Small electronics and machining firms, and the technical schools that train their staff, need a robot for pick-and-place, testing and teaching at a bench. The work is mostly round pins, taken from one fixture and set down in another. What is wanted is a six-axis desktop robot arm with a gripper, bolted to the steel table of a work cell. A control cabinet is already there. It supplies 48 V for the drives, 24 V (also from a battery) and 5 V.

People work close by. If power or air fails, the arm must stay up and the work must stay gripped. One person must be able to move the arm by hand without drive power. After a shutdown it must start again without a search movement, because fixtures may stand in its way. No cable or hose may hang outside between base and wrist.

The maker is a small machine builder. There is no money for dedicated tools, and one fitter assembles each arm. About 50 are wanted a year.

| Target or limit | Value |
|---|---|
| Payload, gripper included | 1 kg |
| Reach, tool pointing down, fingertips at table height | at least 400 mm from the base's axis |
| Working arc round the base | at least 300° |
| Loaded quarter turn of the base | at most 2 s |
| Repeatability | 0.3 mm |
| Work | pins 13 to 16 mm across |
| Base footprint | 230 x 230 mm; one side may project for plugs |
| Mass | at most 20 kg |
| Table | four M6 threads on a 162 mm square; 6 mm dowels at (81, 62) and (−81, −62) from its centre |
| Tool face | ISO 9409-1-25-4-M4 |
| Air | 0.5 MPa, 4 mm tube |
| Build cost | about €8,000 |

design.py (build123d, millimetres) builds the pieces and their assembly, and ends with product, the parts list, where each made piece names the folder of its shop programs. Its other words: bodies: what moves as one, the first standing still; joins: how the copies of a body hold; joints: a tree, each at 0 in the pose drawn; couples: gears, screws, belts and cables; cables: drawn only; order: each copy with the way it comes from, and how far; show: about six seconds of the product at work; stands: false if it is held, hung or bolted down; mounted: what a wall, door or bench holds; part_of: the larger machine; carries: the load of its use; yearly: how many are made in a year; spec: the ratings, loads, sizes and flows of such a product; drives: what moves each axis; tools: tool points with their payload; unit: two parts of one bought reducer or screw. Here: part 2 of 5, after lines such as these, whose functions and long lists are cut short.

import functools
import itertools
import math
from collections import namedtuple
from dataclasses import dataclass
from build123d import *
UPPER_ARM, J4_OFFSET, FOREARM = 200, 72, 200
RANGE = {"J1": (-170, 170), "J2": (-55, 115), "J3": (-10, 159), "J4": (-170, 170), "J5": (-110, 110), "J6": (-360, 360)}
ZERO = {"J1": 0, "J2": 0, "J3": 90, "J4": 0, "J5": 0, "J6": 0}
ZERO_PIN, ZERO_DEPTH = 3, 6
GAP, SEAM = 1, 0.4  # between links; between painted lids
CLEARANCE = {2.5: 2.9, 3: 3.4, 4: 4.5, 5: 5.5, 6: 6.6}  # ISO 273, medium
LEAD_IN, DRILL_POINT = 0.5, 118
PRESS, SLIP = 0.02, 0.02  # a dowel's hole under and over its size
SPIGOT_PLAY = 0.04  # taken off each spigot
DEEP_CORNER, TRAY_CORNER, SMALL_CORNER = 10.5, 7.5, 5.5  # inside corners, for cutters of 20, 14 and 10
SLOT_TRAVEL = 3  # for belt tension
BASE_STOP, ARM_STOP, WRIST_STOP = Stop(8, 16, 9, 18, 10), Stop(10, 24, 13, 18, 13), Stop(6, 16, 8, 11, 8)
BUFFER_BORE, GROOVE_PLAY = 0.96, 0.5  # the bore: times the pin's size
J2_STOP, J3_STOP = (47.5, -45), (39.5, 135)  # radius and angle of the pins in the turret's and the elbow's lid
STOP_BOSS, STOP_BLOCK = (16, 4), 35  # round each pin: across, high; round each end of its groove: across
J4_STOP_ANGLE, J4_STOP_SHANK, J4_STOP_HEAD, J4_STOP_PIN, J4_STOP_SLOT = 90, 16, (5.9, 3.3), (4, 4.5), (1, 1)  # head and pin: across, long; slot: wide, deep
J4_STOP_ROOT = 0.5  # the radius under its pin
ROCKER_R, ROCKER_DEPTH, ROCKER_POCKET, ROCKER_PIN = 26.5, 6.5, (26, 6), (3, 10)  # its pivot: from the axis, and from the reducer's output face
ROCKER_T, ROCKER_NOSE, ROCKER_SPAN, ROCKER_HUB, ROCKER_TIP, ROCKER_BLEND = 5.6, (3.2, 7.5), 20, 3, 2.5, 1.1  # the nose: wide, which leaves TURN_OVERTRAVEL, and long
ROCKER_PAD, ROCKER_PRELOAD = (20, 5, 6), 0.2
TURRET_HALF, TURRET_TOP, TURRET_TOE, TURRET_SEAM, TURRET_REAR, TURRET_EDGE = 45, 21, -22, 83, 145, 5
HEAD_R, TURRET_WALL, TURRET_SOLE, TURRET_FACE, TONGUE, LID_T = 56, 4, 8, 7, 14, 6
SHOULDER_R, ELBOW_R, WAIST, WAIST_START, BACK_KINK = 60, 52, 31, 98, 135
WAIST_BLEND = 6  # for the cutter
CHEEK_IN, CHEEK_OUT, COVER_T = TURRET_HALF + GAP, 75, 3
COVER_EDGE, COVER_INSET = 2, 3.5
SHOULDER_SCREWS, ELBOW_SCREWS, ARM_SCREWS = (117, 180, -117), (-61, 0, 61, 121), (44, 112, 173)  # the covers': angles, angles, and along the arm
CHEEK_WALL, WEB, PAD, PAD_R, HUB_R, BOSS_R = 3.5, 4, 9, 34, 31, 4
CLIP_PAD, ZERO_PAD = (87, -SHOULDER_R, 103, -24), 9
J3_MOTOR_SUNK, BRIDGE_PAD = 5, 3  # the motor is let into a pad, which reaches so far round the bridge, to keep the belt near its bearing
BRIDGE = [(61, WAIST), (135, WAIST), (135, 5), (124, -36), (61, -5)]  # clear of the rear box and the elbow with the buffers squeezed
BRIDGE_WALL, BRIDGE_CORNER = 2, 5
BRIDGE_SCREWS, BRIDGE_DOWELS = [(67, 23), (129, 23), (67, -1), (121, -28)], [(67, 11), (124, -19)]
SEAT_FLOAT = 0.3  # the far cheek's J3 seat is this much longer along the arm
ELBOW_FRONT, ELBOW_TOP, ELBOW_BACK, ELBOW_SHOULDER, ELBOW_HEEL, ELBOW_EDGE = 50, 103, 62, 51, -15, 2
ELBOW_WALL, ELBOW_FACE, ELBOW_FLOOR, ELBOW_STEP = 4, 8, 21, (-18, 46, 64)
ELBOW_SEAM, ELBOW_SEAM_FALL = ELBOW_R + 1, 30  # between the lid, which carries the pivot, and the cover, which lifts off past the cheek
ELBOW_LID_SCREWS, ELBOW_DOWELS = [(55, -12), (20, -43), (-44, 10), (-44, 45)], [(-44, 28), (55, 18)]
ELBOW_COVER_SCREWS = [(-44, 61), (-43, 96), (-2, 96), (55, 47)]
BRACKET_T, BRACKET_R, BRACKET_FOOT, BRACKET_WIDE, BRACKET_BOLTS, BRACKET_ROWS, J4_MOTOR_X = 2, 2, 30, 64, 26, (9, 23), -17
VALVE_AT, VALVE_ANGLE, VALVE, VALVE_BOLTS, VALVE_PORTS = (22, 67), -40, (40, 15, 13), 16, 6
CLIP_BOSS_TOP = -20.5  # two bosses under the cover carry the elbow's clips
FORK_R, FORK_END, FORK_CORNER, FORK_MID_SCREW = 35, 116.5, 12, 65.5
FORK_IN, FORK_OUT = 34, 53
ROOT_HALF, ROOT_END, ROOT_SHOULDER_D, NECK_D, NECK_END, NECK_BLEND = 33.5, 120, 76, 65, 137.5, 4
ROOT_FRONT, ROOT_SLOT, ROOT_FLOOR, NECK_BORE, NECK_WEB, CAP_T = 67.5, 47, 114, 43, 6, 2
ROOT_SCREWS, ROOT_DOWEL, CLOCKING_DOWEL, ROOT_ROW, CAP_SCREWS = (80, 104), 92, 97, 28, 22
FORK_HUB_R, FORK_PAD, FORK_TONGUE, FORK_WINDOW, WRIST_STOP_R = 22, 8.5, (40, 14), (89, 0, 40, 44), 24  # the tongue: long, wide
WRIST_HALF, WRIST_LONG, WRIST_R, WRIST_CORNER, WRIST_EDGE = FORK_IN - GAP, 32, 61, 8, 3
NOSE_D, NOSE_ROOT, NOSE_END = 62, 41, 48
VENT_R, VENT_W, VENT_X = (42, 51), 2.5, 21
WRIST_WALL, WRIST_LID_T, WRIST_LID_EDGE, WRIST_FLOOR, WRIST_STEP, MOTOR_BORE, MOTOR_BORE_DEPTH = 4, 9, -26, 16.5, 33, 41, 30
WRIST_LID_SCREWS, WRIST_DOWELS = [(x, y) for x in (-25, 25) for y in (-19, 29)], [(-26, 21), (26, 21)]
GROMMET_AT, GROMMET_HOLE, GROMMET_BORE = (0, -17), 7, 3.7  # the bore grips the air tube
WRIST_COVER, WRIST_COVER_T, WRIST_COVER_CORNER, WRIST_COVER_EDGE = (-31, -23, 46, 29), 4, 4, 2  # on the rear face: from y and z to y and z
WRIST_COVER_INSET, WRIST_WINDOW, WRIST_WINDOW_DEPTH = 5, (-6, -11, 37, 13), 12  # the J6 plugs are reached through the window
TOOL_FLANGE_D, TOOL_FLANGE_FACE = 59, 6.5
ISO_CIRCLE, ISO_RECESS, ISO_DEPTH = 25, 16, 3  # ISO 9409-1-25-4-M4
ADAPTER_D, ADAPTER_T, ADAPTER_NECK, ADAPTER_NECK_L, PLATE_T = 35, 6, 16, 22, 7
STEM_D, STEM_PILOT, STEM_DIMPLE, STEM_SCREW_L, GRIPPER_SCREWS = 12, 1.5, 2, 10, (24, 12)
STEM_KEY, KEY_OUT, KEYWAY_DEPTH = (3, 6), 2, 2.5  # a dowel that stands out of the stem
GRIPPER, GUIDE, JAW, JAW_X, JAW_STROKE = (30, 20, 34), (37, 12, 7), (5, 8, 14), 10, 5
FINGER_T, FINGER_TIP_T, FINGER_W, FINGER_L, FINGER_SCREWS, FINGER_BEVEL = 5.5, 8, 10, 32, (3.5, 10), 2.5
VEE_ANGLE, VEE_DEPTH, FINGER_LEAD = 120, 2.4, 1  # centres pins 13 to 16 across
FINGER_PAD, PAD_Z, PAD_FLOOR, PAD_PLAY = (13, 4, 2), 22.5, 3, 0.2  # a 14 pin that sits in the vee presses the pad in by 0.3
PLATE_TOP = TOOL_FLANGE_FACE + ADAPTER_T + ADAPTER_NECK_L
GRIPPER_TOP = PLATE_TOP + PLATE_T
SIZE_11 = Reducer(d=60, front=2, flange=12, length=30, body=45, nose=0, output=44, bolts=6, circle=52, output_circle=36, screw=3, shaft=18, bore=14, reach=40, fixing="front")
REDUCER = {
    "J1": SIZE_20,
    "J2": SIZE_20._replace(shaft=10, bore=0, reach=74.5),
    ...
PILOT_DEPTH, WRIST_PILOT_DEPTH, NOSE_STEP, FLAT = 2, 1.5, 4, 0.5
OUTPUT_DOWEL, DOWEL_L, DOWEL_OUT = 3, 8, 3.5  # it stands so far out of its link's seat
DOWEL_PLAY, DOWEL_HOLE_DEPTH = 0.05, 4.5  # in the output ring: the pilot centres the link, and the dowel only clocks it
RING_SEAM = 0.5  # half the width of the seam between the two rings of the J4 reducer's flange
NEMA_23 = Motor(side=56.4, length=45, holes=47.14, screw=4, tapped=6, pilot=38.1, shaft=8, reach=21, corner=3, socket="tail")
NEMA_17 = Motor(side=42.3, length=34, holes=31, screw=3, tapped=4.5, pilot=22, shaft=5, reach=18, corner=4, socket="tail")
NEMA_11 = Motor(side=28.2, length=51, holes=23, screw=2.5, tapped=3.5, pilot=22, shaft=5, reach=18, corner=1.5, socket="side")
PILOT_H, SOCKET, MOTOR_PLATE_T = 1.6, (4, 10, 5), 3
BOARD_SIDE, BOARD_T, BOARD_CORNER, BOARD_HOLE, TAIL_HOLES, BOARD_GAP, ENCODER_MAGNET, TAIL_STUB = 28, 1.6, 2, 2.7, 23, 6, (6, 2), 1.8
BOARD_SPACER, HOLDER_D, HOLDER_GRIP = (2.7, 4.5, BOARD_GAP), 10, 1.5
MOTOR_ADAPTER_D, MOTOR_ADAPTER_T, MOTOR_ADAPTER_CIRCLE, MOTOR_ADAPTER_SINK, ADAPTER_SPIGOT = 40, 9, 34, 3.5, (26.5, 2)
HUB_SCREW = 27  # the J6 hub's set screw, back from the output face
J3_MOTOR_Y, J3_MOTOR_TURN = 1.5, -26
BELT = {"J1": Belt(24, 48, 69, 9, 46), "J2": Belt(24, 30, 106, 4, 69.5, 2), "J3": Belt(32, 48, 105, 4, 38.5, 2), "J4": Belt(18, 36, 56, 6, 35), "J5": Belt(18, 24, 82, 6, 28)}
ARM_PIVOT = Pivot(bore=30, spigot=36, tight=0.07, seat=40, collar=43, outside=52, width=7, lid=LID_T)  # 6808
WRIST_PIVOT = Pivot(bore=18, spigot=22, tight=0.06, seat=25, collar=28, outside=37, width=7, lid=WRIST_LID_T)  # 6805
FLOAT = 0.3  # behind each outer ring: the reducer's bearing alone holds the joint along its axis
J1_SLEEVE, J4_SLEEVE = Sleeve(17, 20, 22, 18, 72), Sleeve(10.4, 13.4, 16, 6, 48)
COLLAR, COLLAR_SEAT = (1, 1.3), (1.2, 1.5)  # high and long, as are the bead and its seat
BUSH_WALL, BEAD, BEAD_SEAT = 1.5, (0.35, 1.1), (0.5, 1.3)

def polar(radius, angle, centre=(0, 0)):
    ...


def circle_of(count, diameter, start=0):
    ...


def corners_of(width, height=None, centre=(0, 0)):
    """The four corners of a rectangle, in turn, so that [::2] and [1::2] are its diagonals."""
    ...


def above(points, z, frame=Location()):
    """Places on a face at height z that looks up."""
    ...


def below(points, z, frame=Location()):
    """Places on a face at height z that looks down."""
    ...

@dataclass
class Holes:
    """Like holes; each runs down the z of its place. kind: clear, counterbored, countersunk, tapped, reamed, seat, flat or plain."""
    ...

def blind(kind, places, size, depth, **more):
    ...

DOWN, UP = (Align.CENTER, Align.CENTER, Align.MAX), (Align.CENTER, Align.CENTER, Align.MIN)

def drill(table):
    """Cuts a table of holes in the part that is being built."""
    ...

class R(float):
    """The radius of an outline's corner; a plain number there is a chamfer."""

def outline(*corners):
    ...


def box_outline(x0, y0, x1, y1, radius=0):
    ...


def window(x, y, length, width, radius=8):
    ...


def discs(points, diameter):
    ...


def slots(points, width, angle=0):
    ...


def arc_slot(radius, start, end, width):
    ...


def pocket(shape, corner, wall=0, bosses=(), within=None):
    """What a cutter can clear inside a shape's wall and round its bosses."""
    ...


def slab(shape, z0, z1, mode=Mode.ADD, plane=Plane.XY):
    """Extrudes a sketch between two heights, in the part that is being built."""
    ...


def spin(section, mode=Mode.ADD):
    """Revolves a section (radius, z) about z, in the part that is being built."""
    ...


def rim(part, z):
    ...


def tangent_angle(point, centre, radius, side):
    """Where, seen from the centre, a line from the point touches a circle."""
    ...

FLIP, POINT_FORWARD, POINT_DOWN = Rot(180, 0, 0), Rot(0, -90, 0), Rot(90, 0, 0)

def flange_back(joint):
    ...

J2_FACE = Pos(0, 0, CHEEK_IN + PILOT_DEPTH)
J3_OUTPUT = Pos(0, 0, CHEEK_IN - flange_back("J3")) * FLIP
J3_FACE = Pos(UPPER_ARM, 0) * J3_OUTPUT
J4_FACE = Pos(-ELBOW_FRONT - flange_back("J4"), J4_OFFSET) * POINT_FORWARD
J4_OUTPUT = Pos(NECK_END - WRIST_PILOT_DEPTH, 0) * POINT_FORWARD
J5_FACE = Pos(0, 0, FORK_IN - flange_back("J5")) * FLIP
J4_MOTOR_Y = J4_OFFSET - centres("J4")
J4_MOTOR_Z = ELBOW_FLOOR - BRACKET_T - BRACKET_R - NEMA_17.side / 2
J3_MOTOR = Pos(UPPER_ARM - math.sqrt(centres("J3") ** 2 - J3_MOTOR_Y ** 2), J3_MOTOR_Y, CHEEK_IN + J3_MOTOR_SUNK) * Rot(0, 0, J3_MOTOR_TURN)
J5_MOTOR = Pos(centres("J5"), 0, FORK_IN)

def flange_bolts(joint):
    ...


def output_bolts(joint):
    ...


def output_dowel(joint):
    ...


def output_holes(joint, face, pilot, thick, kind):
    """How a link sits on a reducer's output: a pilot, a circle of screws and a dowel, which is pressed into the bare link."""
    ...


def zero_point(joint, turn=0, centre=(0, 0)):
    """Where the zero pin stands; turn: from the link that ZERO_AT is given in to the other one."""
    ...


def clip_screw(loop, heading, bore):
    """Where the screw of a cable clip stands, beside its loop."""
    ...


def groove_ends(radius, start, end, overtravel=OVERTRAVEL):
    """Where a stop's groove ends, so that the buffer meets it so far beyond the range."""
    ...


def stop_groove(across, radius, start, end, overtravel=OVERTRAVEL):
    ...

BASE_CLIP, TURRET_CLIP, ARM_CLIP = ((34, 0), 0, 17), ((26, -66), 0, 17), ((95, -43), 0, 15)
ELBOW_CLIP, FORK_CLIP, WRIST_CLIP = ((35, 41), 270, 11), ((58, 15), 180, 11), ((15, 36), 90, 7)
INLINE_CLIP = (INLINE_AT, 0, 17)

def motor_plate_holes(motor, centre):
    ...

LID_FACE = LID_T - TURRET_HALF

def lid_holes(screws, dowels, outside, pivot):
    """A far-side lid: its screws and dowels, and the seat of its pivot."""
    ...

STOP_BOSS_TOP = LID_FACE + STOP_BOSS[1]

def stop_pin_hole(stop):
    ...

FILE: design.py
def bush_section(p):
    """A liner for the harness to rub on. It snaps into a pivot, with a bead at each end."""
    bore, waist, bead, end = p.bore / 2 - BUSH_WALL, (p.bore - SPIGOT_PLAY) / 2, p.bore / 2 + BEAD[0], GAP + p.width
    low, high = BEAD[1] - p.lid, end - BEAD[1]
    return outline((bore, -p.lid, 0.8), (bead, -p.lid, LEAD_IN), (bead, low), (waist, low), (waist, high), (bead, high), (bead, end, LEAD_IN), (bore, end, 0.8))


def make_arm_bush():
    with BuildPart() as bush:
        spin(bush_section(ARM_PIVOT))
    return bush.part


def make_wrist_bush():
    with BuildPart() as bush:
        spin(bush_section(WRIST_PIVOT))
    return bush.part


def sleeve_section(s):
    """The head is pressed into the link, which shuts the collar in against the reducer; the shank keeps the harness off the spinning input shaft."""
    bore, head, collar, step = s.bore / 2, s.head / 2 + 0.045, s.head / 2 + COLLAR[0], COLLAR[1] - s.head_l
    return outline((bore, 0, LEAD_IN), (head, 0, 0.3), (head, step), (collar, step), (collar, -s.head_l), (s.d / 2, -s.head_l), (s.d / 2, -s.length, 0.3), (bore, -s.length, LEAD_IN))


def make_j1_sleeve():
    with BuildPart() as sleeve:
        spin(sleeve_section(J1_SLEEVE))
    return sleeve.part


def make_j4_sleeve():
    with BuildPart() as sleeve:
        spin(sleeve_section(J4_SLEEVE))
    return sleeve.part


# ================================================================== upper arm
J3_CENTRE = (UPPER_ARM, 0)
FRONT_TOUCH = tangent_angle((WAIST_START, WAIST), (0, 0), SHOULDER_R, 1)
BACK_TOUCH = tangent_angle((BACK_KINK, -SHOULDER_R), J3_CENTRE, ELBOW_R, 1)


def on_slope(x, angle, radius, centre=(0, 0)):
    """The point at x on the line that touches a circle at that angle."""
    return x, centre[1] + (radius - (x - centre[0]) * math.cos(math.radians(angle))) / math.sin(math.radians(angle))


ARM_COVER_SCREWS = (
    [polar(SHOULDER_R - COVER_INSET, a) for a in SHOULDER_SCREWS] + [polar(ELBOW_R - COVER_INSET, a, J3_CENTRE) for a in ELBOW_SCREWS]
    + [(x, COVER_INSET - SHOULDER_R) for x in ARM_SCREWS[:2]] + [(ARM_SCREWS[1], WAIST - COVER_INSET)]
    + [on_slope(ARM_SCREWS[0], FRONT_TOUCH, SHOULDER_R - COVER_INSET), on_slope(ARM_SCREWS[2], BACK_TOUCH, ELBOW_R - COVER_INSET, J3_CENTRE)])


@functools.cache
def arm_outline():
    front, back = polar(SHOULDER_R, FRONT_TOUCH), polar(ELBOW_R, BACK_TOUCH, J3_CENTRE)
    notch = (UPPER_ARM - math.sqrt(ELBOW_R ** 2 - WAIST ** 2), WAIST)
    with BuildSketch() as side:
        with BuildLine():
            ThreePointArc(front, (-SHOULDER_R, 0), (0, -SHOULDER_R))
            Polyline((0, -SHOULDER_R), (BACK_KINK, -SHOULDER_R), back)
            ThreePointArc(back, (UPPER_ARM + ELBOW_R, 0), notch)
            Polyline(notch, (WAIST_START, WAIST), front)
        make_face()
        for corner in (notch, (WAIST_START, WAIST), (BACK_KINK, -SHOULDER_R)):
            fillet(side.vertices().sort_by_distance((*corner, 0))[0], WAIST_BLEND if corner == notch else 4 * WAIST_BLEND)
    return side.sketch


def tray_room(shape, screws):
    return pocket(shape, TRAY_CORNER, CHEEK_WALL, [discs(screws, 2 * BOSS_R)])


def tray(shape, screws, pads, inner, outer, pad, side):
    """A cheek: a thin web, a rim with a boss at each cover screw, and pads where something is fixed. side: 1 near, -1 far."""
    room = tray_room(shape, screws)
    slab(shape, side * inner, side * outer)
    slab(room, side * (inner + (pad if pads else WEB)), side * outer, Mode.SUBTRACT)
    if pads:
        slab(pocket(room, SMALL_CORNER, bosses=pads), side * (inner + WEB), side * (inner + pad), Mode.SUBTRACT)


def motor_slots(motor, frame):
    with BuildSketch() as holes:
        add(slots([tuple(frame.position)[:2]], motor.pilot + 0.2))
        add(slots([tuple(place.position)[:2] for place in above(corners_of(motor.holes), 0, frame)], CLEARANCE[motor.screw]))
    return holes.sketch


NEAR_CHEEK_HOLES = {
    **output_holes("J2", J2_FACE, PILOT_DEPTH, PAD - PILOT_DEPTH, "clear"),
    "reducer seat": Holes("seat", below([J3_CENTRE], CHEEK_IN), REDUCER["J3"].body + SLIP, PAD),
    "reducer screws": Holes("clear", below(flange_bolts("J3"), -flange_back("J3") - PAD, J3_FACE), 4, PAD),
    "bridge screws": Holes("clear", above(BRIDGE_SCREWS, CHEEK_IN + PAD), 4, PAD),
    "bridge dowels": Holes("reamed", above(BRIDGE_DOWELS, CHEEK_IN + PAD), 4 + SLIP, PAD),
    "cover screws": blind("tapped", above(ARM_COVER_SCREWS, CHEEK_OUT), 2.5, 6.5),
}


def bridge_outline(margin=0):
    with BuildSketch() as shape:
        add(outline(*[(*corner, R(BRIDGE_CORNER)) for corner in BRIDGE]))
        if margin:
            offset(amount=margin)
    return shape.sketch


def j3_motor_pocket():
    """The motor slides in it."""
    side = NEMA_17.side + 2 * GROOVE_PLAY
    with BuildSketch() as shape:
        with Locations(*[(J3_MOTOR.position.X + end * SLOT_TRAVEL / 2, J3_MOTOR_Y) for end in (-1, 1)]):
            RectangleRounded(side, side, SMALL_CORNER, rotation=J3_MOTOR_TURN)
    return shape.sketch


def make_near_cheek():
    pads = [discs([(0, 0)], 2 * PAD_R), bridge_outline(BRIDGE_PAD), discs([J3_CENTRE], 2 * ELBOW_R - 2)]
    with BuildPart() as cheek:
        tray(arm_outline(), ARM_COVER_SCREWS, pads, CHEEK_IN, CHEEK_OUT, PAD, 1)
        slab(j3_motor_pocket(), CHEEK_IN, CHEEK_IN + J3_MOTOR_SUNK, Mode.SUBTRACT)
        slab(motor_slots(NEMA_17, J3_MOTOR), CHEEK_IN, CHEEK_IN + PAD, Mode.SUBTRACT)
        drill(NEAR_CHEEK_HOLES)
    return cheek.part


# The stop pins' tracks in the far cheek: centre, radius, and the angles at the ends of the range
STOP_TRACKS = [((0, 0), J2_STOP[0], [J2_STOP[1] - 90 - a for a in RANGE["J2"][::-1]]), (J3_CENTRE, J3_STOP[0], [J3_STOP[1] - 180 + a for a in RANGE["J3"]])]
STOP_BLOCK_TOP = -CHEEK_IN - ARM_STOP.buffer_l
STOP_GROOVE_FLOOR = STOP_BLOCK_TOP - GAP
SEAT_D, SEAT_DEPTH = ARM_PIVOT.outside + SLIP, ARM_PIVOT.width + FLOAT
ARM_ZEROS = zero_point("J2", -90 - ZERO["J2"]) + zero_point("J3", ZERO["J3"] - 180, J3_CENTRE)
FAR_CHEEK_HOLES = {  # the J2 bearing locates it and the J3 bearing only clocks it, so it has no dowels
    "cable ways": Holes("plain", above([(0, 0), J3_CENTRE], -CHEEK_IN), ARM_PIVOT.outside - 4, -CHEEK_IN - STOP_BLOCK_TOP),
    "bearing seat": blind("seat", above([(0, 0)], -CHEEK_IN), SEAT_D, SEAT_DEPTH),
    "bridge screws": Holes("clear", below(BRIDGE_SCREWS, -CHEEK_IN - WEB), 4, WEB),
    "cover screws": blind("tapped", below(ARM_COVER_SCREWS, -CHEEK_OUT), 2.5, 6.5),
    "clip screw": Holes("tapped", below(clip_screw(*ARM_CLIP), -CHEEK_IN - PAD), 3, PAD),
    "zero pins": Holes("reamed", above(ARM_ZEROS, -CHEEK_IN), ZERO_PIN, PAD),
}


def bridge_room():
    return pocket(bridge_outline(), TRAY_CORNER, BRIDGE_WALL, [discs(BRIDGE_SCREWS + BRIDGE_DOWELS, 2 * BOSS_R)])


def stop_grooves():
    """They are open to the tray, so that a buffer is changed with only the far cover off."""
    with BuildSketch() as grooves:
        for centre, radius, angles in STOP_TRACKS:
            add(Pos(*centre) * stop_groove(ARM_STOP.buffer, radius, *angles))
    return grooves.sketch


def zero_pads():
    """A tongue from each hub."""
    with BuildSketch() as tongues:
        for hub, end in zip([(0, 0), J3_CENTRE], ARM_ZEROS):
            with BuildLine() as line:
                Line(hub, end)
            SlotArc(line.wire(), ZERO_PAD)
    return tongues.sketch


def make_far_cheek():
    room = tray_room(arm_outline(), ARM_COVER_SCREWS)
    blocks = discs([polar(radius, a, centre) for centre, radius, angles in STOP_TRACKS for a in groove_ends(radius, *angles)], STOP_BLOCK)
    pads = [blocks, discs([(0, 0), J3_CENTRE], 2 * HUB_R), zero_pads(), box_outline(*CLIP_PAD, 3)]
    with BuildPart() as cheek:
        slab(arm_outline(), -CHEEK_OUT, -CHEEK_IN)
        slab(room, -CHEEK_OUT, STOP_BLOCK_TOP, Mode.SUBTRACT)
        slab(pocket(room, SMALL_CORNER, bosses=[blocks]), STOP_BLOCK_TOP, -CHEEK_IN - PAD, Mode.SUBTRACT)
        slab(pocket(room, SMALL_CORNER, bosses=pads), -CHEEK_IN - PAD, -CHEEK_IN - WEB, Mode.SUBTRACT)
        slab(pocket(bridge_room(), TRAY_CORNER - 0.1, within=room), -CHEEK_IN - WEB, -CHEEK_IN, Mode.SUBTRACT)
        slab(stop_grooves(), STOP_GROOVE_FLOOR, -CHEEK_IN, Mode.SUBTRACT)
        with BuildSketch(Plane.XY.offset(-CHEEK_IN)):
            with Locations(J3_CENTRE):
                SlotCenterToCenter(SEAT_FLOAT, SEAT_D)
        extrude(amount=-SEAT_DEPTH, mode=Mode.SUBTRACT)
        chamfer(cheek.edges(Select.LAST).group_by(Axis.Z)[-1], LEAD_IN)
        drill(FAR_CHEEK_HOLES)
    return cheek.part


ARM_COVER_HOLES = {"screws": Holes("countersunk", above(ARM_COVER_SCREWS, COVER_T), 2.5, COVER_T)}
FAR_COVER_HOLES = {"screws": Holes("countersunk", below(ARM_COVER_SCREWS, -COVER_T), 2.5, COVER_T)}


def make_near_cover():
    with BuildPart() as cover:
        slab(arm_outline(), 0, COVER_T)
        fillet(rim(cover, COVER_T), COVER_EDGE)
        drill(ARM_COVER_HOLES)
    return cover.part


def make_far_cover():
    with BuildPart() as cover:
        add(mirror(make_near_cover(), Plane.XY, mode=Mode.PRIVATE))
    return cover.part


BRIDGE_HOLES = {
    "near screws": blind("tapped", above(BRIDGE_SCREWS, CHEEK_IN), 4, 10),
    "near dowels": blind("reamed", above(BRIDGE_DOWELS, CHEEK_IN), 4 - PRESS, 7),
    "far screws": blind("tapped", below(BRIDGE_SCREWS, -CHEEK_IN), 4, 10),
}


def make_bridge():
    with BuildPart() as bridge:  # joins the cheeks and houses the J3 motor
        slab(bridge_outline(), -CHEEK_IN, CHEEK_IN)
        slab(bridge_room(), -CHEEK_IN, CHEEK_IN, Mode.SUBTRACT)
        drill(BRIDGE_HOLES)
    return bridge.part


# ================================================================== elbow
J3_RECESS = CHEEK_IN - flange_back("J3") + PILOT_DEPTH

BRACKET_SCREWS = [(J4_MOTOR_X + x, J4_MOTOR_Y + side * BRACKET_BOLTS) for x in BRACKET_ROWS for side in (-1, 1)]
VALVE_SCREWS = [polar(side * VALVE_BOLTS, VALVE_ANGLE, VALVE_AT) for side in (-1, 1)]
ELBOW_CLIP_SCREWS = clip_screw(*ELBOW_CLIP) + clip_screw(*INLINE_CLIP)
ELBOW_HOLES = {
    "reducer recess": blind("flat", above([(0, 0)], TURRET_HALF), REDUCER["J3"].d + 2 * GAP, TURRET_HALF - J3_RECESS),
    **output_holes("J3", J3_OUTPUT, PILOT_DEPTH, J3_RECESS - PILOT_DEPTH - ELBOW_FLOOR, "counterbored"),
    "reducer seat": blind("seat", above([(0, 0)], -flange_back("J4"), J4_FACE), SIZE_11.body + SLIP, 17),
    "reducer screws": blind("tapped", above(flange_bolts("J4"), -flange_back("J4"), J4_FACE), 3, 9),
    "lid and cover screws": blind("tapped", below(ELBOW_LID_SCREWS + ELBOW_COVER_SCREWS, LID_FACE), 3, 8),
    "lid dowels": blind("reamed", below(ELBOW_DOWELS, LID_FACE), 3 - PRESS, 6),
    "bracket screws": blind("tapped", below(BRACKET_SCREWS, ELBOW_FLOOR), 3, 7),
    "valve screws": blind("tapped", below(VALVE_SCREWS, ELBOW_FLOOR), 3, 9),
    "clip screws": blind("tapped", below(ELBOW_CLIP_SCREWS, CLIP_BOSS_TOP), 3, 8),
}


@functools.cache
def elbow_outline():
    toe = ELBOW_BACK - ELBOW_FRONT - ELBOW_HEEL  # the heel's chamfer runs at 45 degrees
    return outline((-ELBOW_FRONT, -ELBOW_FRONT, R(ELBOW_FRONT)), (toe, -ELBOW_FRONT, R(3)), (ELBOW_BACK, ELBOW_HEEL, R(3)), (ELBOW_BACK, ELBOW_SHOULDER, R(3)), (0, ELBOW_TOP, R(3)), (-ELBOW_FRONT, ELBOW_TOP, R(3)))


def make_elbow_housing():
    inner = ELBOW_FACE - ELBOW_FRONT
    room = pocket(elbow_outline(), DEEP_CORNER, ELBOW_WALL, [discs(ELBOW_LID_SCREWS + ELBOW_COVER_SCREWS + ELBOW_DOWELS, 2 * BOSS_R)], box_outline(inner, -ELBOW_TOP, ELBOW_TOP, ELBOW_TOP))
    lower_room = pocket(room, DEEP_CORNER - 0.1, bosses=[discs(ELBOW_CLIP_SCREWS, 2 * BOSS_R)])
    upper = outline((inner - 1, ELBOW_STEP[1]), (ELBOW_STEP[0], ELBOW_STEP[1]), (ELBOW_STEP[0], ELBOW_STEP[2]), (0, ELBOW_STEP[2]), (0, ELBOW_TOP), (inner - 1, ELBOW_TOP))
    with BuildPart() as housing:
        slab(elbow_outline(), LID_FACE, TURRET_HALF)
        fillet(rim(housing, TURRET_HALF), ELBOW_EDGE)
        slab(room, LID_FACE, CLIP_BOSS_TOP, Mode.SUBTRACT)
        slab(lower_room, CLIP_BOSS_TOP, ELBOW_FLOOR, Mode.SUBTRACT)
        slab(pocket(lower_room, DEEP_CORNER - 0.2, within=upper), ELBOW_FLOOR, TURRET_HALF - ELBOW_WALL, Mode.SUBTRACT)
        drill(ELBOW_HOLES)
    return housing.part


ELBOW_LID_HOLES = {
    **lid_holes(ELBOW_LID_SCREWS, ELBOW_DOWELS, TURRET_HALF, ARM_PIVOT),
    "zero pin": Holes("reamed", below(zero_point("J3"), -TURRET_HALF), ZERO_PIN, LID_T),
    "stop pin": stop_pin_hole(J3_STOP),
}


def under_seam(radius):
    """All that lies below a seam which passes J3 at that distance."""
    far, knee = ELBOW_TOP, radius * math.tan(math.radians(ELBOW_SEAM_FALL / 2))
    return outline((-far, -far), (far, -far), on_slope(far, 90 - ELBOW_SEAM_FALL, radius), (knee, radius, R(radius / 2)), (-far, radius))


def make_elbow_lid():
    with BuildPart() as lid:  # on the far side
        slab(elbow_outline(), -TURRET_HALF, LID_FACE)
        fillet(rim(lid, -TURRET_HALF), ELBOW_EDGE)
        slab(under_seam(ELBOW_SEAM), -TURRET_HALF, LID_FACE, Mode.INTERSECT)
        slab(discs([polar(*J3_STOP)], STOP_BOSS[0]), LID_FACE, STOP_BOSS_TOP)
        drill(ELBOW_LID_HOLES)
    return lid.part


ELBOW_COVER_HOLES = {"screws": Holes("countersunk", below(ELBOW_COVER_SCREWS, -TURRET_HALF), 3, LID_T)}


def make_elbow_cover():
    with BuildPart() as cover:  # over the J4 belt, the valve and all the elbow's plugs and clips, on the far side
        slab(elbow_outline(), -TURRET_HALF, LID_FACE)
        fillet(rim(cover, -TURRET_HALF), ELBOW_EDGE)
        slab(under_seam(ELBOW_SEAM + SEAM), -TURRET_HALF, LID_FACE, Mode.SUBTRACT)
        drill(ELBOW_COVER_HOLES)
    return cover.part


# The bracket lies on its foot: x from the motor's face, y along the slots, z up
BRACKET_AT = Pos(J4_MOTOR_X, J4_MOTOR_Y, ELBOW_FLOOR) * FLIP
BRACKET_AXIS = ELBOW_FLOOR - J4_MOTOR_Z
BRACKET_SLOTS = [(x - J4_MOTOR_X, y - J4_MOTOR_Y) for x, y in BRACKET_SCREWS]


def bracket_foot():
    with BuildSketch() as foot:
        add(outline((BRACKET_R, -BRACKET_WIDE / 2), (BRACKET_FOOT, -BRACKET_WIDE / 2, R(3)), (BRACKET_FOOT, BRACKET_WIDE / 2, R(3)), (BRACKET_R, BRACKET_WIDE / 2)))
        add(slots(BRACKET_SLOTS, CLEARANCE[3], 90), mode=Mode.SUBTRACT)
    return foot.sketch


def bracket_wall():
    start, top, half = BRACKET_T + BRACKET_R, BRACKET_AXIS + NEMA_17.side / 2, NEMA_17.side / 2
    with BuildSketch() as wall:
        add(outline((-BRACKET_WIDE / 2, start), (BRACKET_WIDE / 2, start), (BRACKET_WIDE / 2, start + 8), (half, top, R(3)), (-half, top, R(3)), (-BRACKET_WIDE / 2, start + 8)))
        add(motor_plate_holes(NEMA_17, (0, BRACKET_AXIS)), mode=Mode.SUBTRACT)
    return wall.sketch


def make_j4_bracket():
    with BuildPart() as bracket:
        slab(bracket_foot(), 0, BRACKET_T)
        slab(bracket_wall(), -BRACKET_T, 0, plane=Plane.YZ)
        with BuildSketch(Plane.XZ):
            with Locations((BRACKET_R, BRACKET_T + BRACKET_R)):
                Circle(BRACKET_R + BRACKET_T)
                Circle(BRACKET_R, mode=Mode.SUBTRACT)
                Rectangle(10, 10, align=(Align.MAX, Align.MAX), mode=Mode.INTERSECT)
        extrude(amount=BRACKET_WIDE / 2, both=True)
    return bracket.part


# ================================================================== forearm
CHEEK_SCREWS, CHEEK_DOWELS = [(x, side * ROOT_ROW) for x in ROOT_SCREWS for side in (-1, 1)], [(ROOT_DOWEL, side * ROOT_ROW) for side in (-1, 1)]
FAR_DOWEL = [(CLOCKING_DOWEL, ROOT_ROW)]  # the bearing locates the far fork, and this only clocks it
CAP_POINTS = corners_of(2 * CAP_SCREWS, 2 * ROOT_ROW)
CAP_AT = Pos(ROOT_FRONT, 0) * POINT_FORWARD
J4_STOP_R, J4_GROOVE_FLOOR = REDUCER["J4"].circle / 2, J4_STOP_PIN[1] + GROOVE_PLAY - REDUCER["J4"].front
NECK_SIDE = J4_OUTPUT * Rot(0, 0, J4_STOP_ANGLE + 90)  # y points away from the stop screw
ROCKER_AT = NECK_SIDE * Pos(0, ROCKER_R, ROCKER_DEPTH) * Rot(-90, 0, 0)  # y along its nose, z out of the neck
ROCKER_FLOOR = ROCKER_DEPTH + ROCKER_HUB + ROCKER_PAD[2] - ROCKER_PRELOAD
ROOT_HOLES = {
    "neck bore": blind("flat", [Pos(ROOT_FLOOR, 0) * POINT_FORWARD], NECK_BORE, NECK_END - WRIST_PILOT_DEPTH - NECK_WEB - ROOT_FLOOR),
    **output_holes("J4", J4_OUTPUT, WRIST_PILOT_DEPTH, NECK_WEB, "clear"),
    "sleeve seat": Holes("seat", above([(0, 0)], NECK_WEB, J4_OUTPUT), J4_SLEEVE.head, NECK_WEB),
    "sleeve collar": blind("flat", below([(0, 0)], 0, J4_OUTPUT), J4_SLEEVE.head + 2 * COLLAR_SEAT[0], COLLAR_SEAT[1]),
    "cap screws": blind("tapped", above(CAP_POINTS, 0, CAP_AT), 2.5, 7),
    "near screws": blind("tapped", above(CHEEK_SCREWS, FORK_IN), 3, 8),
    "near dowels": blind("reamed", above(CHEEK_DOWELS, FORK_IN), 3 - PRESS, 6),
    "far screws": blind("tapped", below(CHEEK_SCREWS, -FORK_IN), 3, 8),
    "far dowel": blind("reamed", below(FAR_DOWEL, -FORK_IN), 3 - PRESS, 6),
    "rocker pin": blind("reamed", above([(0, 0)], NECK_D / 2 - ROCKER_R, ROCKER_AT), ROCKER_PIN[0] - PRESS, (NECK_D - NECK_BORE) / 2 + 1),
    "zero pin": Holes("reamed", below(zero_point("J4", -ZERO["J4"]), J4_GROOVE_FLOOR, J4_OUTPUT), ZERO_PIN, NECK_END - WRIST_PILOT_DEPTH - J4_GROOVE_FLOOR - ROOT_FLOOR),
}


def j4_stop_groove():
    with BuildSketch() as track:
        Circle(J4_STOP_R + J4_STOP_PIN[0] / 2 + GROOVE_PLAY)
        Circle(J4_STOP_R - J4_STOP_PIN[0] / 2 - GROOVE_PLAY, mode=Mode.SUBTRACT)
    return track.sketch


def rocker_pocket():
    with BuildSketch() as shape:
        with Locations((0, ROCKER_R)):
            SlotOverall(*ROCKER_POCKET)
    return shape.sketch


def make_forearm_root():
    shoulder, neck = ROOT_SHOULDER_D / 2, NECK_D / 2
    beside_neck = outline((ROOT_END, neck, R(NECK_BLEND)), (NECK_END, neck), (NECK_END, shoulder + FORK_CORNER), (ROOT_END - FORK_CORNER, shoulder + FORK_CORNER), (ROOT_END, shoulder))
    with BuildPart() as root:
        slab(box_outline(-ROOT_HALF, -FORK_IN, ROOT_HALF, FORK_IN), ROOT_FRONT, NECK_END, plane=Plane.YZ)
        revolve(beside_neck, Axis.X, mode=Mode.SUBTRACT)
        chamfer(root.faces().sort_by(Axis.X)[-1].edges(), LEAD_IN)
        slab(box_outline(-ROOT_SLOT / 2, -FORK_IN, ROOT_SLOT / 2, FORK_IN), ROOT_FRONT, ROOT_FLOOR, Mode.SUBTRACT, Plane.YZ)
        slab(j4_stop_groove(), -WRIST_PILOT_DEPTH, J4_GROOVE_FLOOR, Mode.SUBTRACT, Plane(J4_OUTPUT))
        slab(rocker_pocket(), -WRIST_PILOT_DEPTH, ROCKER_FLOOR, Mode.SUBTRACT, Plane(NECK_SIDE))
        drill(ROOT_HOLES)
        with Locations(*ROOT_HOLES["rocker pin"].seats(-ROOT_HOLES["rocker pin"].depth)):  # the drill's point, in the neck's web
            Cone(0, ROCKER_PIN[0] / 2 - 0.1, (ROCKER_PIN[0] / 2 - 0.1) / math.tan(math.radians(DRILL_POINT / 2)), align=DOWN, mode=Mode.SUBTRACT)
    return root.part


ROCKER_HOLES = {"pivot": Holes("reamed", above([(0, 0)], ROCKER_T / 2), ROCKER_PIN[0] + 0.03, ROCKER_T)}


def make_j4_rocker():
    (wide, long), wing = ROCKER_NOSE, ROCKER_SPAN / 2
    side = [(wing, -ROCKER_HUB, R(1)), (wing, ROCKER_TIP - ROCKER_HUB, R(1)), (wide / 2, ROCKER_HUB, R(ROCKER_BLEND)), (wide / 2, long, R(0.5))]
    with BuildPart() as rocker:
        slab(outline(*side, *[(-x, *rest) for x, *rest in side[::-1]]), -ROCKER_T / 2, ROCKER_T / 2)
        drill(ROCKER_HOLES)
    return rocker.part


def make_rocker_pad():
    with BuildPart() as pad:
        Box(*ROCKER_PAD, align=DOWN)
    return pad.part


J4_STOP_TOP = J4_STOP_HEAD[1] + J4_STOP_PIN[1]
J4_STOP_THREAD = 9


def j4_stop_section():
    head, pin = J4_STOP_HEAD[0] / 2, J4_STOP_PIN[0] / 2
    return outline((0, -J4_STOP_SHANK), (1.5, -J4_STOP_SHANK, 0.4), (1.5, 0), (head, 0), (head, J4_STOP_HEAD[1], 0.2), (pin, J4_STOP_HEAD[1], R(J4_STOP_ROOT)), (pin, J4_STOP_TOP, 0.2), (0, J4_STOP_TOP))


def make_j4_stop_screw():
    with BuildPart() as screw:  # one of the J4 reducer's six M3 screws; its counterbore backs the head, and the pin runs in the neck's groove
        spin(j4_stop_section())
        with Locations((0, 0, J4_STOP_TOP)):
            Box(J4_STOP_HEAD[0], *J4_STOP_SLOT, align=DOWN, mode=Mode.SUBTRACT)
    return screw.part


CAP_HOLES = {"screws": Holes("countersunk", above(CAP_POINTS, CAP_T), 2.5, CAP_T)}


def make_root_cap():
    with BuildPart() as cap:
        with BuildSketch():
            RectangleRounded(2 * FORK_IN - GAP, 2 * ROOT_HALF, 1)
        extrude(amount=CAP_T)
        drill(CAP_HOLES)
    return cap.part


FORK_SCREW_R = FORK_R - COVER_INSET
FORK_COVER_SCREWS = [(-FORK_SCREW_R, 0), (FORK_END - COVER_INSET, 0)] + [(x, side * FORK_SCREW_R) for x in (0, FORK_MID_SCREW) for side in (-1, 1)]


@functools.cache
def fork_outline():
    with BuildSketch() as side:
        Circle(FORK_R)
        add(outline((0, -FORK_R), (FORK_END, -FORK_R, R(FORK_CORNER)), (FORK_END, FORK_R, R(FORK_CORNER)), (0, FORK_R)))
    return side.sketch


NEAR_FORK_HOLES = {
    "reducer seat": Holes("seat", below([(0, 0)], FORK_IN), REDUCER["J5"].body + SLIP, WEB),
    "reducer screws": Holes("clear", below(flange_bolts("J5"), -flange_back("J5") - WEB, J5_FACE), 3, WEB),
    "root screws": Holes("clear", above(CHEEK_SCREWS, FORK_IN + WEB), 3, WEB),
    "root dowels": Holes("reamed", above(CHEEK_DOWELS, FORK_IN + WEB), 3 + SLIP, WEB),
    "cover screws": blind("tapped", above(FORK_COVER_SCREWS, FORK_OUT), 2.5, 6.5),
}


def make_near_fork():
    with BuildPart() as fork:
        tray(fork_outline(), FORK_COVER_SCREWS, [], FORK_IN, FORK_OUT, 0, 1)
        slab(motor_slots(NEMA_17, J5_MOTOR), FORK_IN, FORK_IN + WEB, Mode.SUBTRACT)
        drill(NEAR_FORK_HOLES)
    return fork.part


FAR_FORK_HOLES = {
    "cable way": Holes("plain", above([(0, 0)], -FORK_IN), WRIST_PIVOT.outside - 3, FORK_PAD),
    "bearing seat": blind("seat", above([(0, 0)], -FORK_IN), WRIST_PIVOT.outside + SLIP, WRIST_PIVOT.width + FLOAT),
    "root screws": Holes("clear", below(CHEEK_SCREWS, -FORK_IN - WEB), 3, WEB),
    "root dowel": Holes("plain", below(FAR_DOWEL, -FORK_IN - WEB), 3.2, WEB),
    "cover screws": blind("tapped", below(FORK_COVER_SCREWS, -FORK_OUT), 2.5, 6.5),
    "stop pin": Holes("reamed", above([(WRIST_STOP_R, 0)], -FORK_IN), WRIST_STOP.pin - PRESS, FORK_PAD),
    "clip screw": Holes("tapped", below(clip_screw(*FORK_CLIP), -FORK_IN - WEB), 3, WEB),
    "zero pin": Holes("reamed", above(zero_point("J5", ZERO["J5"] - 90), -FORK_IN), ZERO_PIN, FORK_PAD),
}


def make_far_fork():
    with BuildSketch() as pad:
        add(box_outline(-FORK_R, -FORK_R, FORK_HUB_R, FORK_R))
        add(box_outline(0, -FORK_TONGUE[1] / 2, FORK_TONGUE[0], FORK_TONGUE[1] / 2, 5))
    with BuildPart() as fork:
        tray(fork_outline(), FORK_COVER_SCREWS, [pad.sketch], FORK_IN, FORK_OUT, FORK_PAD, -1)
        slab(window(*FORK_WINDOW), -FORK_IN - WEB, -FORK_IN, Mode.SUBTRACT)
        drill(FAR_FORK_HOLES)
    return fork.part


FORK_COVER_HOLES = {"screws": Holes("countersunk", above(FORK_COVER_SCREWS, COVER_T), 2.5, COVER_T)}


def make_fork_cover():
    with BuildPart() as cover:
        slab(fork_outline(), 0, COVER_T)
        fillet(rim(cover, COVER_T), COVER_EDGE)
        drill(FORK_COVER_HOLES)
    return cover.part


# ================================================================== wrist
WRIST_LID_FACE = WRIST_LID_T - WRIST_HALF
J5_RECESS = FORK_IN - flange_back("J5") + PILOT_DEPTH
NOSE = Pos(0, -NOSE_END) * POINT_DOWN
GROMMET = Pos(-WRIST_LONG, *GROMMET_AT) * POINT_FORWARD
WRIST_BACK = Location(Plane.YZ.offset(WRIST_LONG))
WRIST_COVER_SCREWS = [(y, z) for y in (WRIST_COVER[0] + WRIST_COVER_INSET, WRIST_COVER[2] - WRIST_COVER_INSET) for z in (WRIST_COVER[1] + WRIST_COVER_INSET, WRIST_COVER[3] - WRIST_COVER_INSET)]
WRIST_HOLES = {
    "reducer recess": blind("flat", above([(0, 0)], WRIST_HALF), REDUCER["J5"].d + 2 * GAP, WRIST_HALF - J5_RECESS),
    "motor way": blind("flat", [NOSE], MOTOR_BORE, MOTOR_BORE_DEPTH),
    **output_holes("J5", J5_FACE, PILOT_DEPTH, J5_RECESS - PILOT_DEPTH - WRIST_FLOOR, "clear"),
    "reducer seat": blind("seat", [NOSE], SIZE_11.body + SLIP, REDUCER["J6"].length - flange_back("J6") + 1),
    "reducer screws": blind("tapped", above(flange_bolts("J6"), 0, NOSE), 3, 8),
    "lid screws": blind("tapped", below(WRIST_LID_SCREWS, WRIST_LID_FACE), 3, 7),
    "lid dowels": blind("reamed", below(WRIST_DOWELS, WRIST_LID_FACE), 3 - PRESS, 6),
    "air tube": Holes("plain", [GROMMET], GROMMET_HOLE, WRIST_WALL),
    "cover screws": blind("tapped", above(WRIST_COVER_SCREWS, 0, WRIST_BACK), 2.5, 5.5),
}


def wrist_outline(bottom):
    with BuildSketch() as side:
        add(box_outline(-WRIST_LONG, bottom, WRIST_LONG, WRIST_R))
        Circle(WRIST_R, mode=Mode.INTERSECT)
        fillet(side.vertices().filter_by(lambda v: v.Y > 0 and abs(v.X) > 1), WRIST_CORNER)
    return side.sketch


def wrist_edges(part, z, bottom):
    return rim(part, z).filter_by(lambda e: e.center().Y > bottom + 1)


def vents():
    with BuildSketch() as shape:
        for radius in VENT_R:
            half = math.degrees(math.asin(VENT_X / radius))
            add(arc_slot(radius, 90 - half, 90 + half, VENT_W))
    return shape.sketch


def wrist_window():
    return box_outline(*WRIST_WINDOW, SMALL_CORNER)


def wrist_room():
    return pocket(wrist_outline(WRIST_LID_EDGE), TRAY_CORNER, WRIST_WALL, [discs(WRIST_LID_SCREWS + WRIST_DOWELS, 2 * BOSS_R)])


def make_wrist_body():
    nose, corner, room = NOSE_D / 2, WRIST_R, wrist_room()
    with BuildPart() as body:
        slab(wrist_outline(-NOSE_END), -WRIST_HALF, WRIST_HALF)
        fillet(wrist_edges(body, WRIST_HALF, -NOSE_END) + wrist_edges(body, -WRIST_HALF, -NOSE_END), WRIST_EDGE)
        revolve(outline((nose, -NOSE_END - 1), (corner, -NOSE_END - 1), (corner, corner - nose - NOSE_ROOT), (nose, -NOSE_ROOT)), Axis.Y, mode=Mode.SUBTRACT)
        slab(box_outline(-WRIST_R, WRIST_LID_EDGE, WRIST_R, WRIST_R + 1), -WRIST_HALF, WRIST_LID_FACE, Mode.SUBTRACT)
        slab(room, WRIST_LID_FACE, WRIST_FLOOR, Mode.SUBTRACT)
        slab(pocket(room, TRAY_CORNER - 0.1, within=box_outline(-WRIST_R, WRIST_STEP, WRIST_R, WRIST_R)), WRIST_FLOOR, WRIST_HALF - WRIST_WALL, Mode.SUBTRACT)
        slab(vents(), WRIST_HALF - WRIST_WALL, WRIST_HALF, Mode.SUBTRACT)
        slab(wrist_window(), -WRIST_WINDOW_DEPTH, 0, Mode.SUBTRACT, Plane(WRIST_BACK))
        drill(WRIST_HOLES)
    return body.part


WRIST_COVER_HOLES = {"screws": Holes("countersunk", above(WRIST_COVER_SCREWS, WRIST_COVER_T), 2.5, WRIST_COVER_T)}


def make_wrist_cover():
    with BuildPart() as cover:
        slab(box_outline(*WRIST_COVER, WRIST_COVER_CORNER), 0, WRIST_COVER_T)
        chamfer(rim(cover, WRIST_COVER_T), WRIST_COVER_EDGE)
        drill(WRIST_COVER_HOLES)
    return cover.part


J5_GROOVE_FLOOR = WRIST_STOP.buffer_l + GROOVE_PLAY - FORK_IN
WRIST_LID_HOLES = {
    **lid_holes(WRIST_LID_SCREWS, WRIST_DOWELS, WRIST_HALF, WRIST_PIVOT),
    "clip screw": blind("tapped", above(clip_screw(*WRIST_CLIP), WRIST_LID_FACE), 3, 5.5),
    "zero pin": blind("reamed", below(zero_point("J5"), -WRIST_HALF), ZERO_PIN, ZERO_DEPTH),
}


def j5_stop_groove():
    return stop_groove(WRIST_STOP.buffer, WRIST_STOP_R, *(90 + a for a in RANGE["J5"]))


def make_wrist_lid():
    bottom = WRIST_LID_EDGE + SEAM
    with BuildPart() as lid:  # on the far side
        slab(wrist_outline(bottom), -WRIST_HALF, WRIST_LID_FACE)
        fillet(wrist_edges(lid, -WRIST_HALF, bottom), WRIST_EDGE)
        slab(vents(), -WRIST_HALF, WRIST_LID_FACE, Mode.SUBTRACT)
        slab(j5_stop_groove(), -WRIST_HALF, J5_GROOVE_FLOOR, Mode.SUBTRACT)
        drill(WRIST_LID_HOLES)
    return lid.part


ADAPTER_BOLTS = circle_of(2, MOTOR_ADAPTER_CIRCLE, 90)
MOTOR_ADAPTER_HOLES = {
    "motor screws": Holes("counterbored", above(corners_of(NEMA_11.holes), MOTOR_ADAPTER_T), 2.5, MOTOR_ADAPTER_T, sink=MOTOR_ADAPTER_SINK),
    "reducer screws": Holes("clear", below(ADAPTER_BOLTS, 0), 2.5, MOTOR_ADAPTER_T),
    "key hole": Holes("plain", [Pos(-MOTOR_ADAPTER_D / 2, 0, REDUCER["J6"].length + MOTOR_ADAPTER_T - HUB_SCREW) * POINT_FORWARD], 4, MOTOR_ADAPTER_D / 2 - 9),
}


def motor_adapter_section():
    outer, spigot, pilot, top = MOTOR_ADAPTER_D / 2, (ADAPTER_SPIGOT[0] - SPIGOT_PLAY) / 2, (NEMA_11.pilot + SLIP) / 2, MOTOR_ADAPTER_T + ADAPTER_SPIGOT[1]
    return outline((pilot, 0, LEAD_IN), (outer, 0, LEAD_IN), (outer, MOTOR_ADAPTER_T, LEAD_IN), (spigot, MOTOR_ADAPTER_T), (spigot, top, LEAD_IN), (pilot, top))


def make_motor_adapter():
    with BuildPart() as adapter:
        spin(motor_adapter_section())
        drill(MOTOR_ADAPTER_HOLES)
    return adapter.part


# ================================================================== tool
ISO_SCREWS, ISO_DOWEL = circle_of(4, ISO_CIRCLE), [polar(ISO_CIRCLE / 2, 45)]
TOOL_FLANGE_HOLES = {
    **{name: holes for name, holes in output_holes("J6", Location(), WRIST_PILOT_DEPTH, TOOL_FLANGE_FACE, "counterbored").items() if name != "output pilot"},
    "tool screws": Holes("tapped", above(ISO_SCREWS, TOOL_FLANGE_FACE), 4, TOOL_FLANGE_FACE),
    "tool dowel": Holes("reamed", above(ISO_DOWEL, TOOL_FLANGE_FACE), 4 - PRESS, TOOL_FLANGE_FACE),
    "zero pin": Holes("reamed", above(zero_point("J6", -ZERO["J6"]), TOOL_FLANGE_FACE), ZERO_PIN, TOOL_FLANGE_FACE + WRIST_PILOT_DEPTH),
}


def tool_flange_section():
    outer, pilot, recess = TOOL_FLANGE_D / 2, (SIZE_11.output + SLIP) / 2, ISO_RECESS / 2
    return outline((recess, 0), (pilot, 0), (pilot, -WRIST_PILOT_DEPTH, LEAD_IN), (outer, -WRIST_PILOT_DEPTH, LEAD_IN), (outer, TOOL_FLANGE_FACE, 1), (recess, TOOL_FLANGE_FACE, LEAD_IN))


def make_tool_flange():
    with BuildPart() as flange:
        spin(tool_flange_section())
        drill(TOOL_FLANGE_HOLES)
    return flange.part


ADAPTER_FACE = TOOL_FLANGE_FACE + ADAPTER_T
SET_SCREW_Z = PLATE_TOP + PLATE_T / 2
DIMPLE = Pos(0, STEM_DIMPLE - STEM_D / 2, SET_SCREW_Z) * POINT_DOWN
ADAPTER_HOLES = {
    "flange screws": Holes("clear", above(ISO_SCREWS, ADAPTER_FACE), 4, ADAPTER_T),
    "flange dowel": Holes("reamed", above(ISO_DOWEL, ADAPTER_FACE), 4 + SLIP, ADAPTER_T),
    "key": blind("reamed", [Pos(0, STEM_D / 2, SET_SCREW_Z) * Rot(-90, 0, 0)], STEM_KEY[0] - PRESS, 5),
}


def adapter_section():
    spigot, outer, neck, stem = (ISO_RECESS - SPIGOT_PLAY) / 2, ADAPTER_D / 2, ADAPTER_NECK / 2, (STEM_D - SPIGOT_PLAY) / 2
    start, end = TOOL_FLANGE_FACE - ISO_DEPTH, GRIPPER_TOP + STEM_PILOT
    return outline((0, start), (spigot, start, LEAD_IN), (spigot, TOOL_FLANGE_FACE), (outer, TOOL_FLANGE_FACE, LEAD_IN), (outer, ADAPTER_FACE, LEAD_IN),
                   (neck, ADAPTER_FACE), (neck, PLATE_TOP), (stem, PLATE_TOP), (stem, end, LEAD_IN), (0, end))


def make_tool_adapter():
    with BuildPart() as adapter:
        spin(adapter_section())
        with Locations(DIMPLE):  # the set screw's point stands in it
            Cone(0, STEM_DIMPLE, STEM_DIMPLE, align=UP, mode=Mode.SUBTRACT)
        drill(ADAPTER_HOLES)
    return adapter.part


GRIPPER_BOLTS = corners_of(*GRIPPER_SCREWS)[::2]  # on a diagonal, beside the gripper's air port
KEYWAY = STEM_KEY[0] + SLIP

GRIPPER_PLATE_HOLES = {
    "gripper screws": Holes("clear", below(GRIPPER_BOLTS, PLATE_TOP), 3, PLATE_T),
    "set screw": Holes("tapped", [Pos(0, -ADAPTER_D / 2, SET_SCREW_Z) * POINT_DOWN], 4, (ADAPTER_D - STEM_D) / 2 + 1),
}


def gripper_plate_section():
    return outline((STEM_D / 2, PLATE_TOP, LEAD_IN), (ADAPTER_D / 2, PLATE_TOP, LEAD_IN), (ADAPTER_D / 2, GRIPPER_TOP, LEAD_IN), (STEM_D / 2, GRIPPER_TOP))


def make_gripper_plate():
    with BuildPart() as plate:
        spin(gripper_plate_section())
        slab(box_outline(-KEYWAY / 2, 0, KEYWAY / 2, STEM_D / 2 + KEYWAY_DEPTH), PLATE_TOP, GRIPPER_TOP, Mode.SUBTRACT)
        drill(GRIPPER_PLATE_HOLES)
    return plate.part


# A finger's origin is at the top of the face that lies on the jaw; x points outward
FINGER_HOLES = {"screws": Holes("counterbored", [Pos(FINGER_T, 0, z) * Rot(0, 90, 0) for z in FINGER_SCREWS], 2.5, FINGER_T)}
FINGER_STEP, FINGER_FACE = JAW[2], FINGER_T - FINGER_TIP_T


PAD_SEAT = Pos(FINGER_FACE + PAD_FLOOR, 0, PAD_Z) * POINT_FORWARD


def pad_outline(play=0):
    with BuildSketch() as shape:
        SlotOverall(FINGER_PAD[0] + play, FINGER_PAD[1] + play)
    return shape.sketch


def make_finger():
    face, half = FINGER_FACE, VEE_DEPTH * math.tan(math.radians(VEE_ANGLE / 2))
    side = outline((0, 0), (FINGER_T, 0), (FINGER_T, FINGER_L, FINGER_BEVEL), (face, FINGER_L, FINGER_LEAD), (face, FINGER_STEP), (0, FINGER_STEP))
    with BuildPart() as finger:
        slab(side, -FINGER_W / 2, FINGER_W / 2, plane=Plane.XZ)
        slab(outline((face, -half), (face + VEE_DEPTH, 0), (face, half)), FINGER_STEP, FINGER_L, Mode.SUBTRACT)
        slab(pad_outline(PAD_PLAY), 0, PAD_FLOOR, Mode.SUBTRACT, Plane(PAD_SEAT))
        drill(FINGER_HOLES)
    return finger.part


def make_finger_pad():
    with BuildPart() as pad:  # the vee's flanks centre the pin, and this holds it; 60 Shore A
        slab(pad_outline(), 0, FINGER_PAD[2])
    return pad.part


# ================================================================== encoder board
BOARD_SCREWS, BRAKE_SCREWS = corners_of(TAIL_HOLES)[::2], corners_of(TAIL_HOLES)[1::2]


def make_encoder_board():
    with BuildPart() as board:
        with BuildSketch():
            RectangleRounded(BOARD_SIDE, BOARD_SIDE, BOARD_CORNER)
            add(discs(BOARD_SCREWS, BOARD_HOLE), mode=Mode.SUBTRACT)
        extrude(amount=BOARD_T)
    return board.part


def holder_section(shaft):
    """It centres the magnet on the motor's tail: both bores are cut in one chucking, and meet at the shaft's end."""
    outer, grip, seat = HOLDER_D / 2, (shaft + SLIP) / 2, (ENCODER_MAGNET[0] + SLIP) / 2
    return outline((grip, -HOLDER_GRIP, 0.3), (outer, -HOLDER_GRIP, 0.2), (outer, ENCODER_MAGNET[1], 0.2), (seat, ENCODER_MAGNET[1], 0.3), (seat, 0), (grip, 0))


def make_magnet_holder():
    with BuildPart() as holder:
        spin(holder_section(NEMA_17.shaft))
    return holder.part


def make_large_magnet_holder():
    with BuildPart() as holder:
        spin(holder_section(NEMA_23.shaft))
    return holder.part


# ================================================================== bought units
def housing_holes(joint):
    r = REDUCER[joint]
    kind = {"behind": "clear", "tapped": "tapped", "front": "counterbored"}[r.fixing]
    table = {"flange screws": Holes(kind, above(flange_bolts(joint), -r.front) if r.fixing == "front" else below(flange_bolts(joint), -flange_back(joint)), r.screw, r.flange)}
    if joint == "J2":
        table["brake screws"] = blind("tapped", below(BRAKE_SCREWS, -r.length), 2.5, 5)
    if joint in ("J4", "J6"):
        table["zero pin"] = Holes("reamed", above(zero_point(joint), -r.front), ZERO_PIN, r.flange)
    if joint == "J6":
        table["motor screws"] = blind("tapped", below(ADAPTER_BOLTS, -r.length), 2.5, 5)
        table["motor pilot"] = blind("seat", below([(0, 0)], -r.length), *ADAPTER_SPIGOT)
    return table


def reducer_inside(r):
    """The output ring's depth, the flexspline's outer radius, and the two faces of the wave generator."""
    end = r.length - (7 if r.length > 23 else 3)
    return (12 if r.screw == 4 else 9), r.body / 2 - 4, end - 5, end - 0.5


def make_reducer_housing(joint):
    r = REDUCER[joint]
    ring, cup, _, end = reducer_inside(r)
    bore, shaft = r.output / 2 + 0.04, r.shaft / 2 + 0.04
    front = [(bore, -NOSE_STEP), (r.nose / 2, -NOSE_STEP, LEAD_IN), (r.nose / 2, -r.front)] if r.nose else [(bore, -r.front)]
    race = [(bore, 1 - ring), (bore + 1, 2 - ring), (bore, 3 - ring)]
    with BuildPart() as housing:
        spin(outline(*front, (r.d / 2, -r.front, LEAD_IN), (r.d / 2, -flange_back(joint), LEAD_IN), (r.body / 2, -flange_back(joint)), (r.body / 2, -r.length, LEAD_IN),
                     (shaft, -r.length), (shaft, -end - 0.5), (min(cup + 0.1, bore), -end - 0.5), (min(cup + 0.1, bore), -ring - 0.3), *([(bore, -ring - 0.3)] if cup + 0.1 < bore else []), *race))
        if joint == "J4":
            middle = -r.front - r.flange / 2
            spin(outline((r.d / 2, middle - RING_SEAM), (r.d / 2, middle + RING_SEAM), (r.d / 2 - RING_SEAM, middle)), Mode.SUBTRACT)
        drill(housing_holes(joint))
    return housing.part


def output_taps(joint):
    """The unit is ordered with a slip-fit hole for the link's dowel, so that nothing is pressed through its bearing."""
    r = REDUCER[joint]
    return {"screws": blind("tapped", above(output_bolts(joint), 0), r.screw, 2 * r.screw + 1), "dowel": blind("reamed", above(output_dowel(joint), 0), OUTPUT_DOWEL + DOWEL_PLAY, DOWEL_HOLE_DEPTH)}


def make_reducer_output(joint):
    r = REDUCER[joint]
    ring, cup, _, end = reducer_inside(r)
    outer, cup = r.output / 2, min(cup, r.output / 2 - 0.1)
    middle = r.bore / 2 if r.bore > 5 else 0
    with BuildPart() as output:
        spin(outline((middle, 0), (outer, 0, LEAD_IN), (outer, 3 - ring), (outer + 1, 2 - ring), (outer, 1 - ring), (outer, -ring), (cup, -ring), (cup, -end), (cup - 0.6, -end), (cup - 0.6, -ring - 0.5), (middle, -ring - 0.5)))
        drill(output_taps(joint))
    return output.part


WAVE_SET_SCREW = {"set screw": Holes("tapped", [Pos(REDUCER["J6"].shaft / 2, 0, -HUB_SCREW) * Rot(0, 90, 0)], 3, 4.5)}


def make_reducer_input(joint):
    r = REDUCER[joint]
    ring, cup, start, end = reducer_inside(r)
    cam, shaft, bore = min(cup, r.output / 2 - 0.1) - 0.65, r.shaft / 2, r.bore / 2
    with BuildPart() as generator:
        spin(outline((bore, -ring - 1), (shaft, -ring - 1), (shaft, -start), (cam, -start), (cam, -end), (shaft, -end), (shaft, -r.reach, 0.3), (bore, -r.reach)))
        if joint == "J6":
            drill(WAVE_SET_SCREW)
        else:
            with Locations((shaft, 0, -r.reach)):
                Box(2 * FLAT, r.shaft, r.reach - (r.length + 1 if joint == "J2" else BELT[joint].plane - 3), align=UP, mode=Mode.SUBTRACT)
    return generator.part


def motor_holes(m):
    return {"face": blind("tapped", above(corners_of(m.holes), 0), m.screw, m.tapped), "tail": blind("tapped", below(corners_of(TAIL_HOLES), -m.length), 2.5, 6)}


def socket_point(m):
    """The middle of the motor's plug."""
    return (SOCKET[0] / 2 + 1 - m.side / 2, 0, -m.length - SOCKET[2] / 2) if m.socket == "tail" else (-m.side / 2 - SOCKET[0] / 2, 0, SOCKET[2] / 2 + 1 - m.length)


@functools.cache
def make_motor_case(m):
    with BuildPart() as case:
        slab(outline(*[(*corner, m.corner) for corner in corners_of(m.side)]), -m.length, 0)
        Cylinder(m.pilot / 2, PILOT_H, align=UP)
        with Locations(socket_point(m)):  # keyed socket with its plug
            Box(*SOCKET)
        slab(discs([(0, 0)], 0.6 * m.side + 0.4), 8.5 - m.length, -8.5, Mode.SUBTRACT)
        slab(discs([(0, 0)], m.shaft + 0.06), -m.length, PILOT_H, Mode.SUBTRACT)
        drill(motor_holes(m))
    return case.part
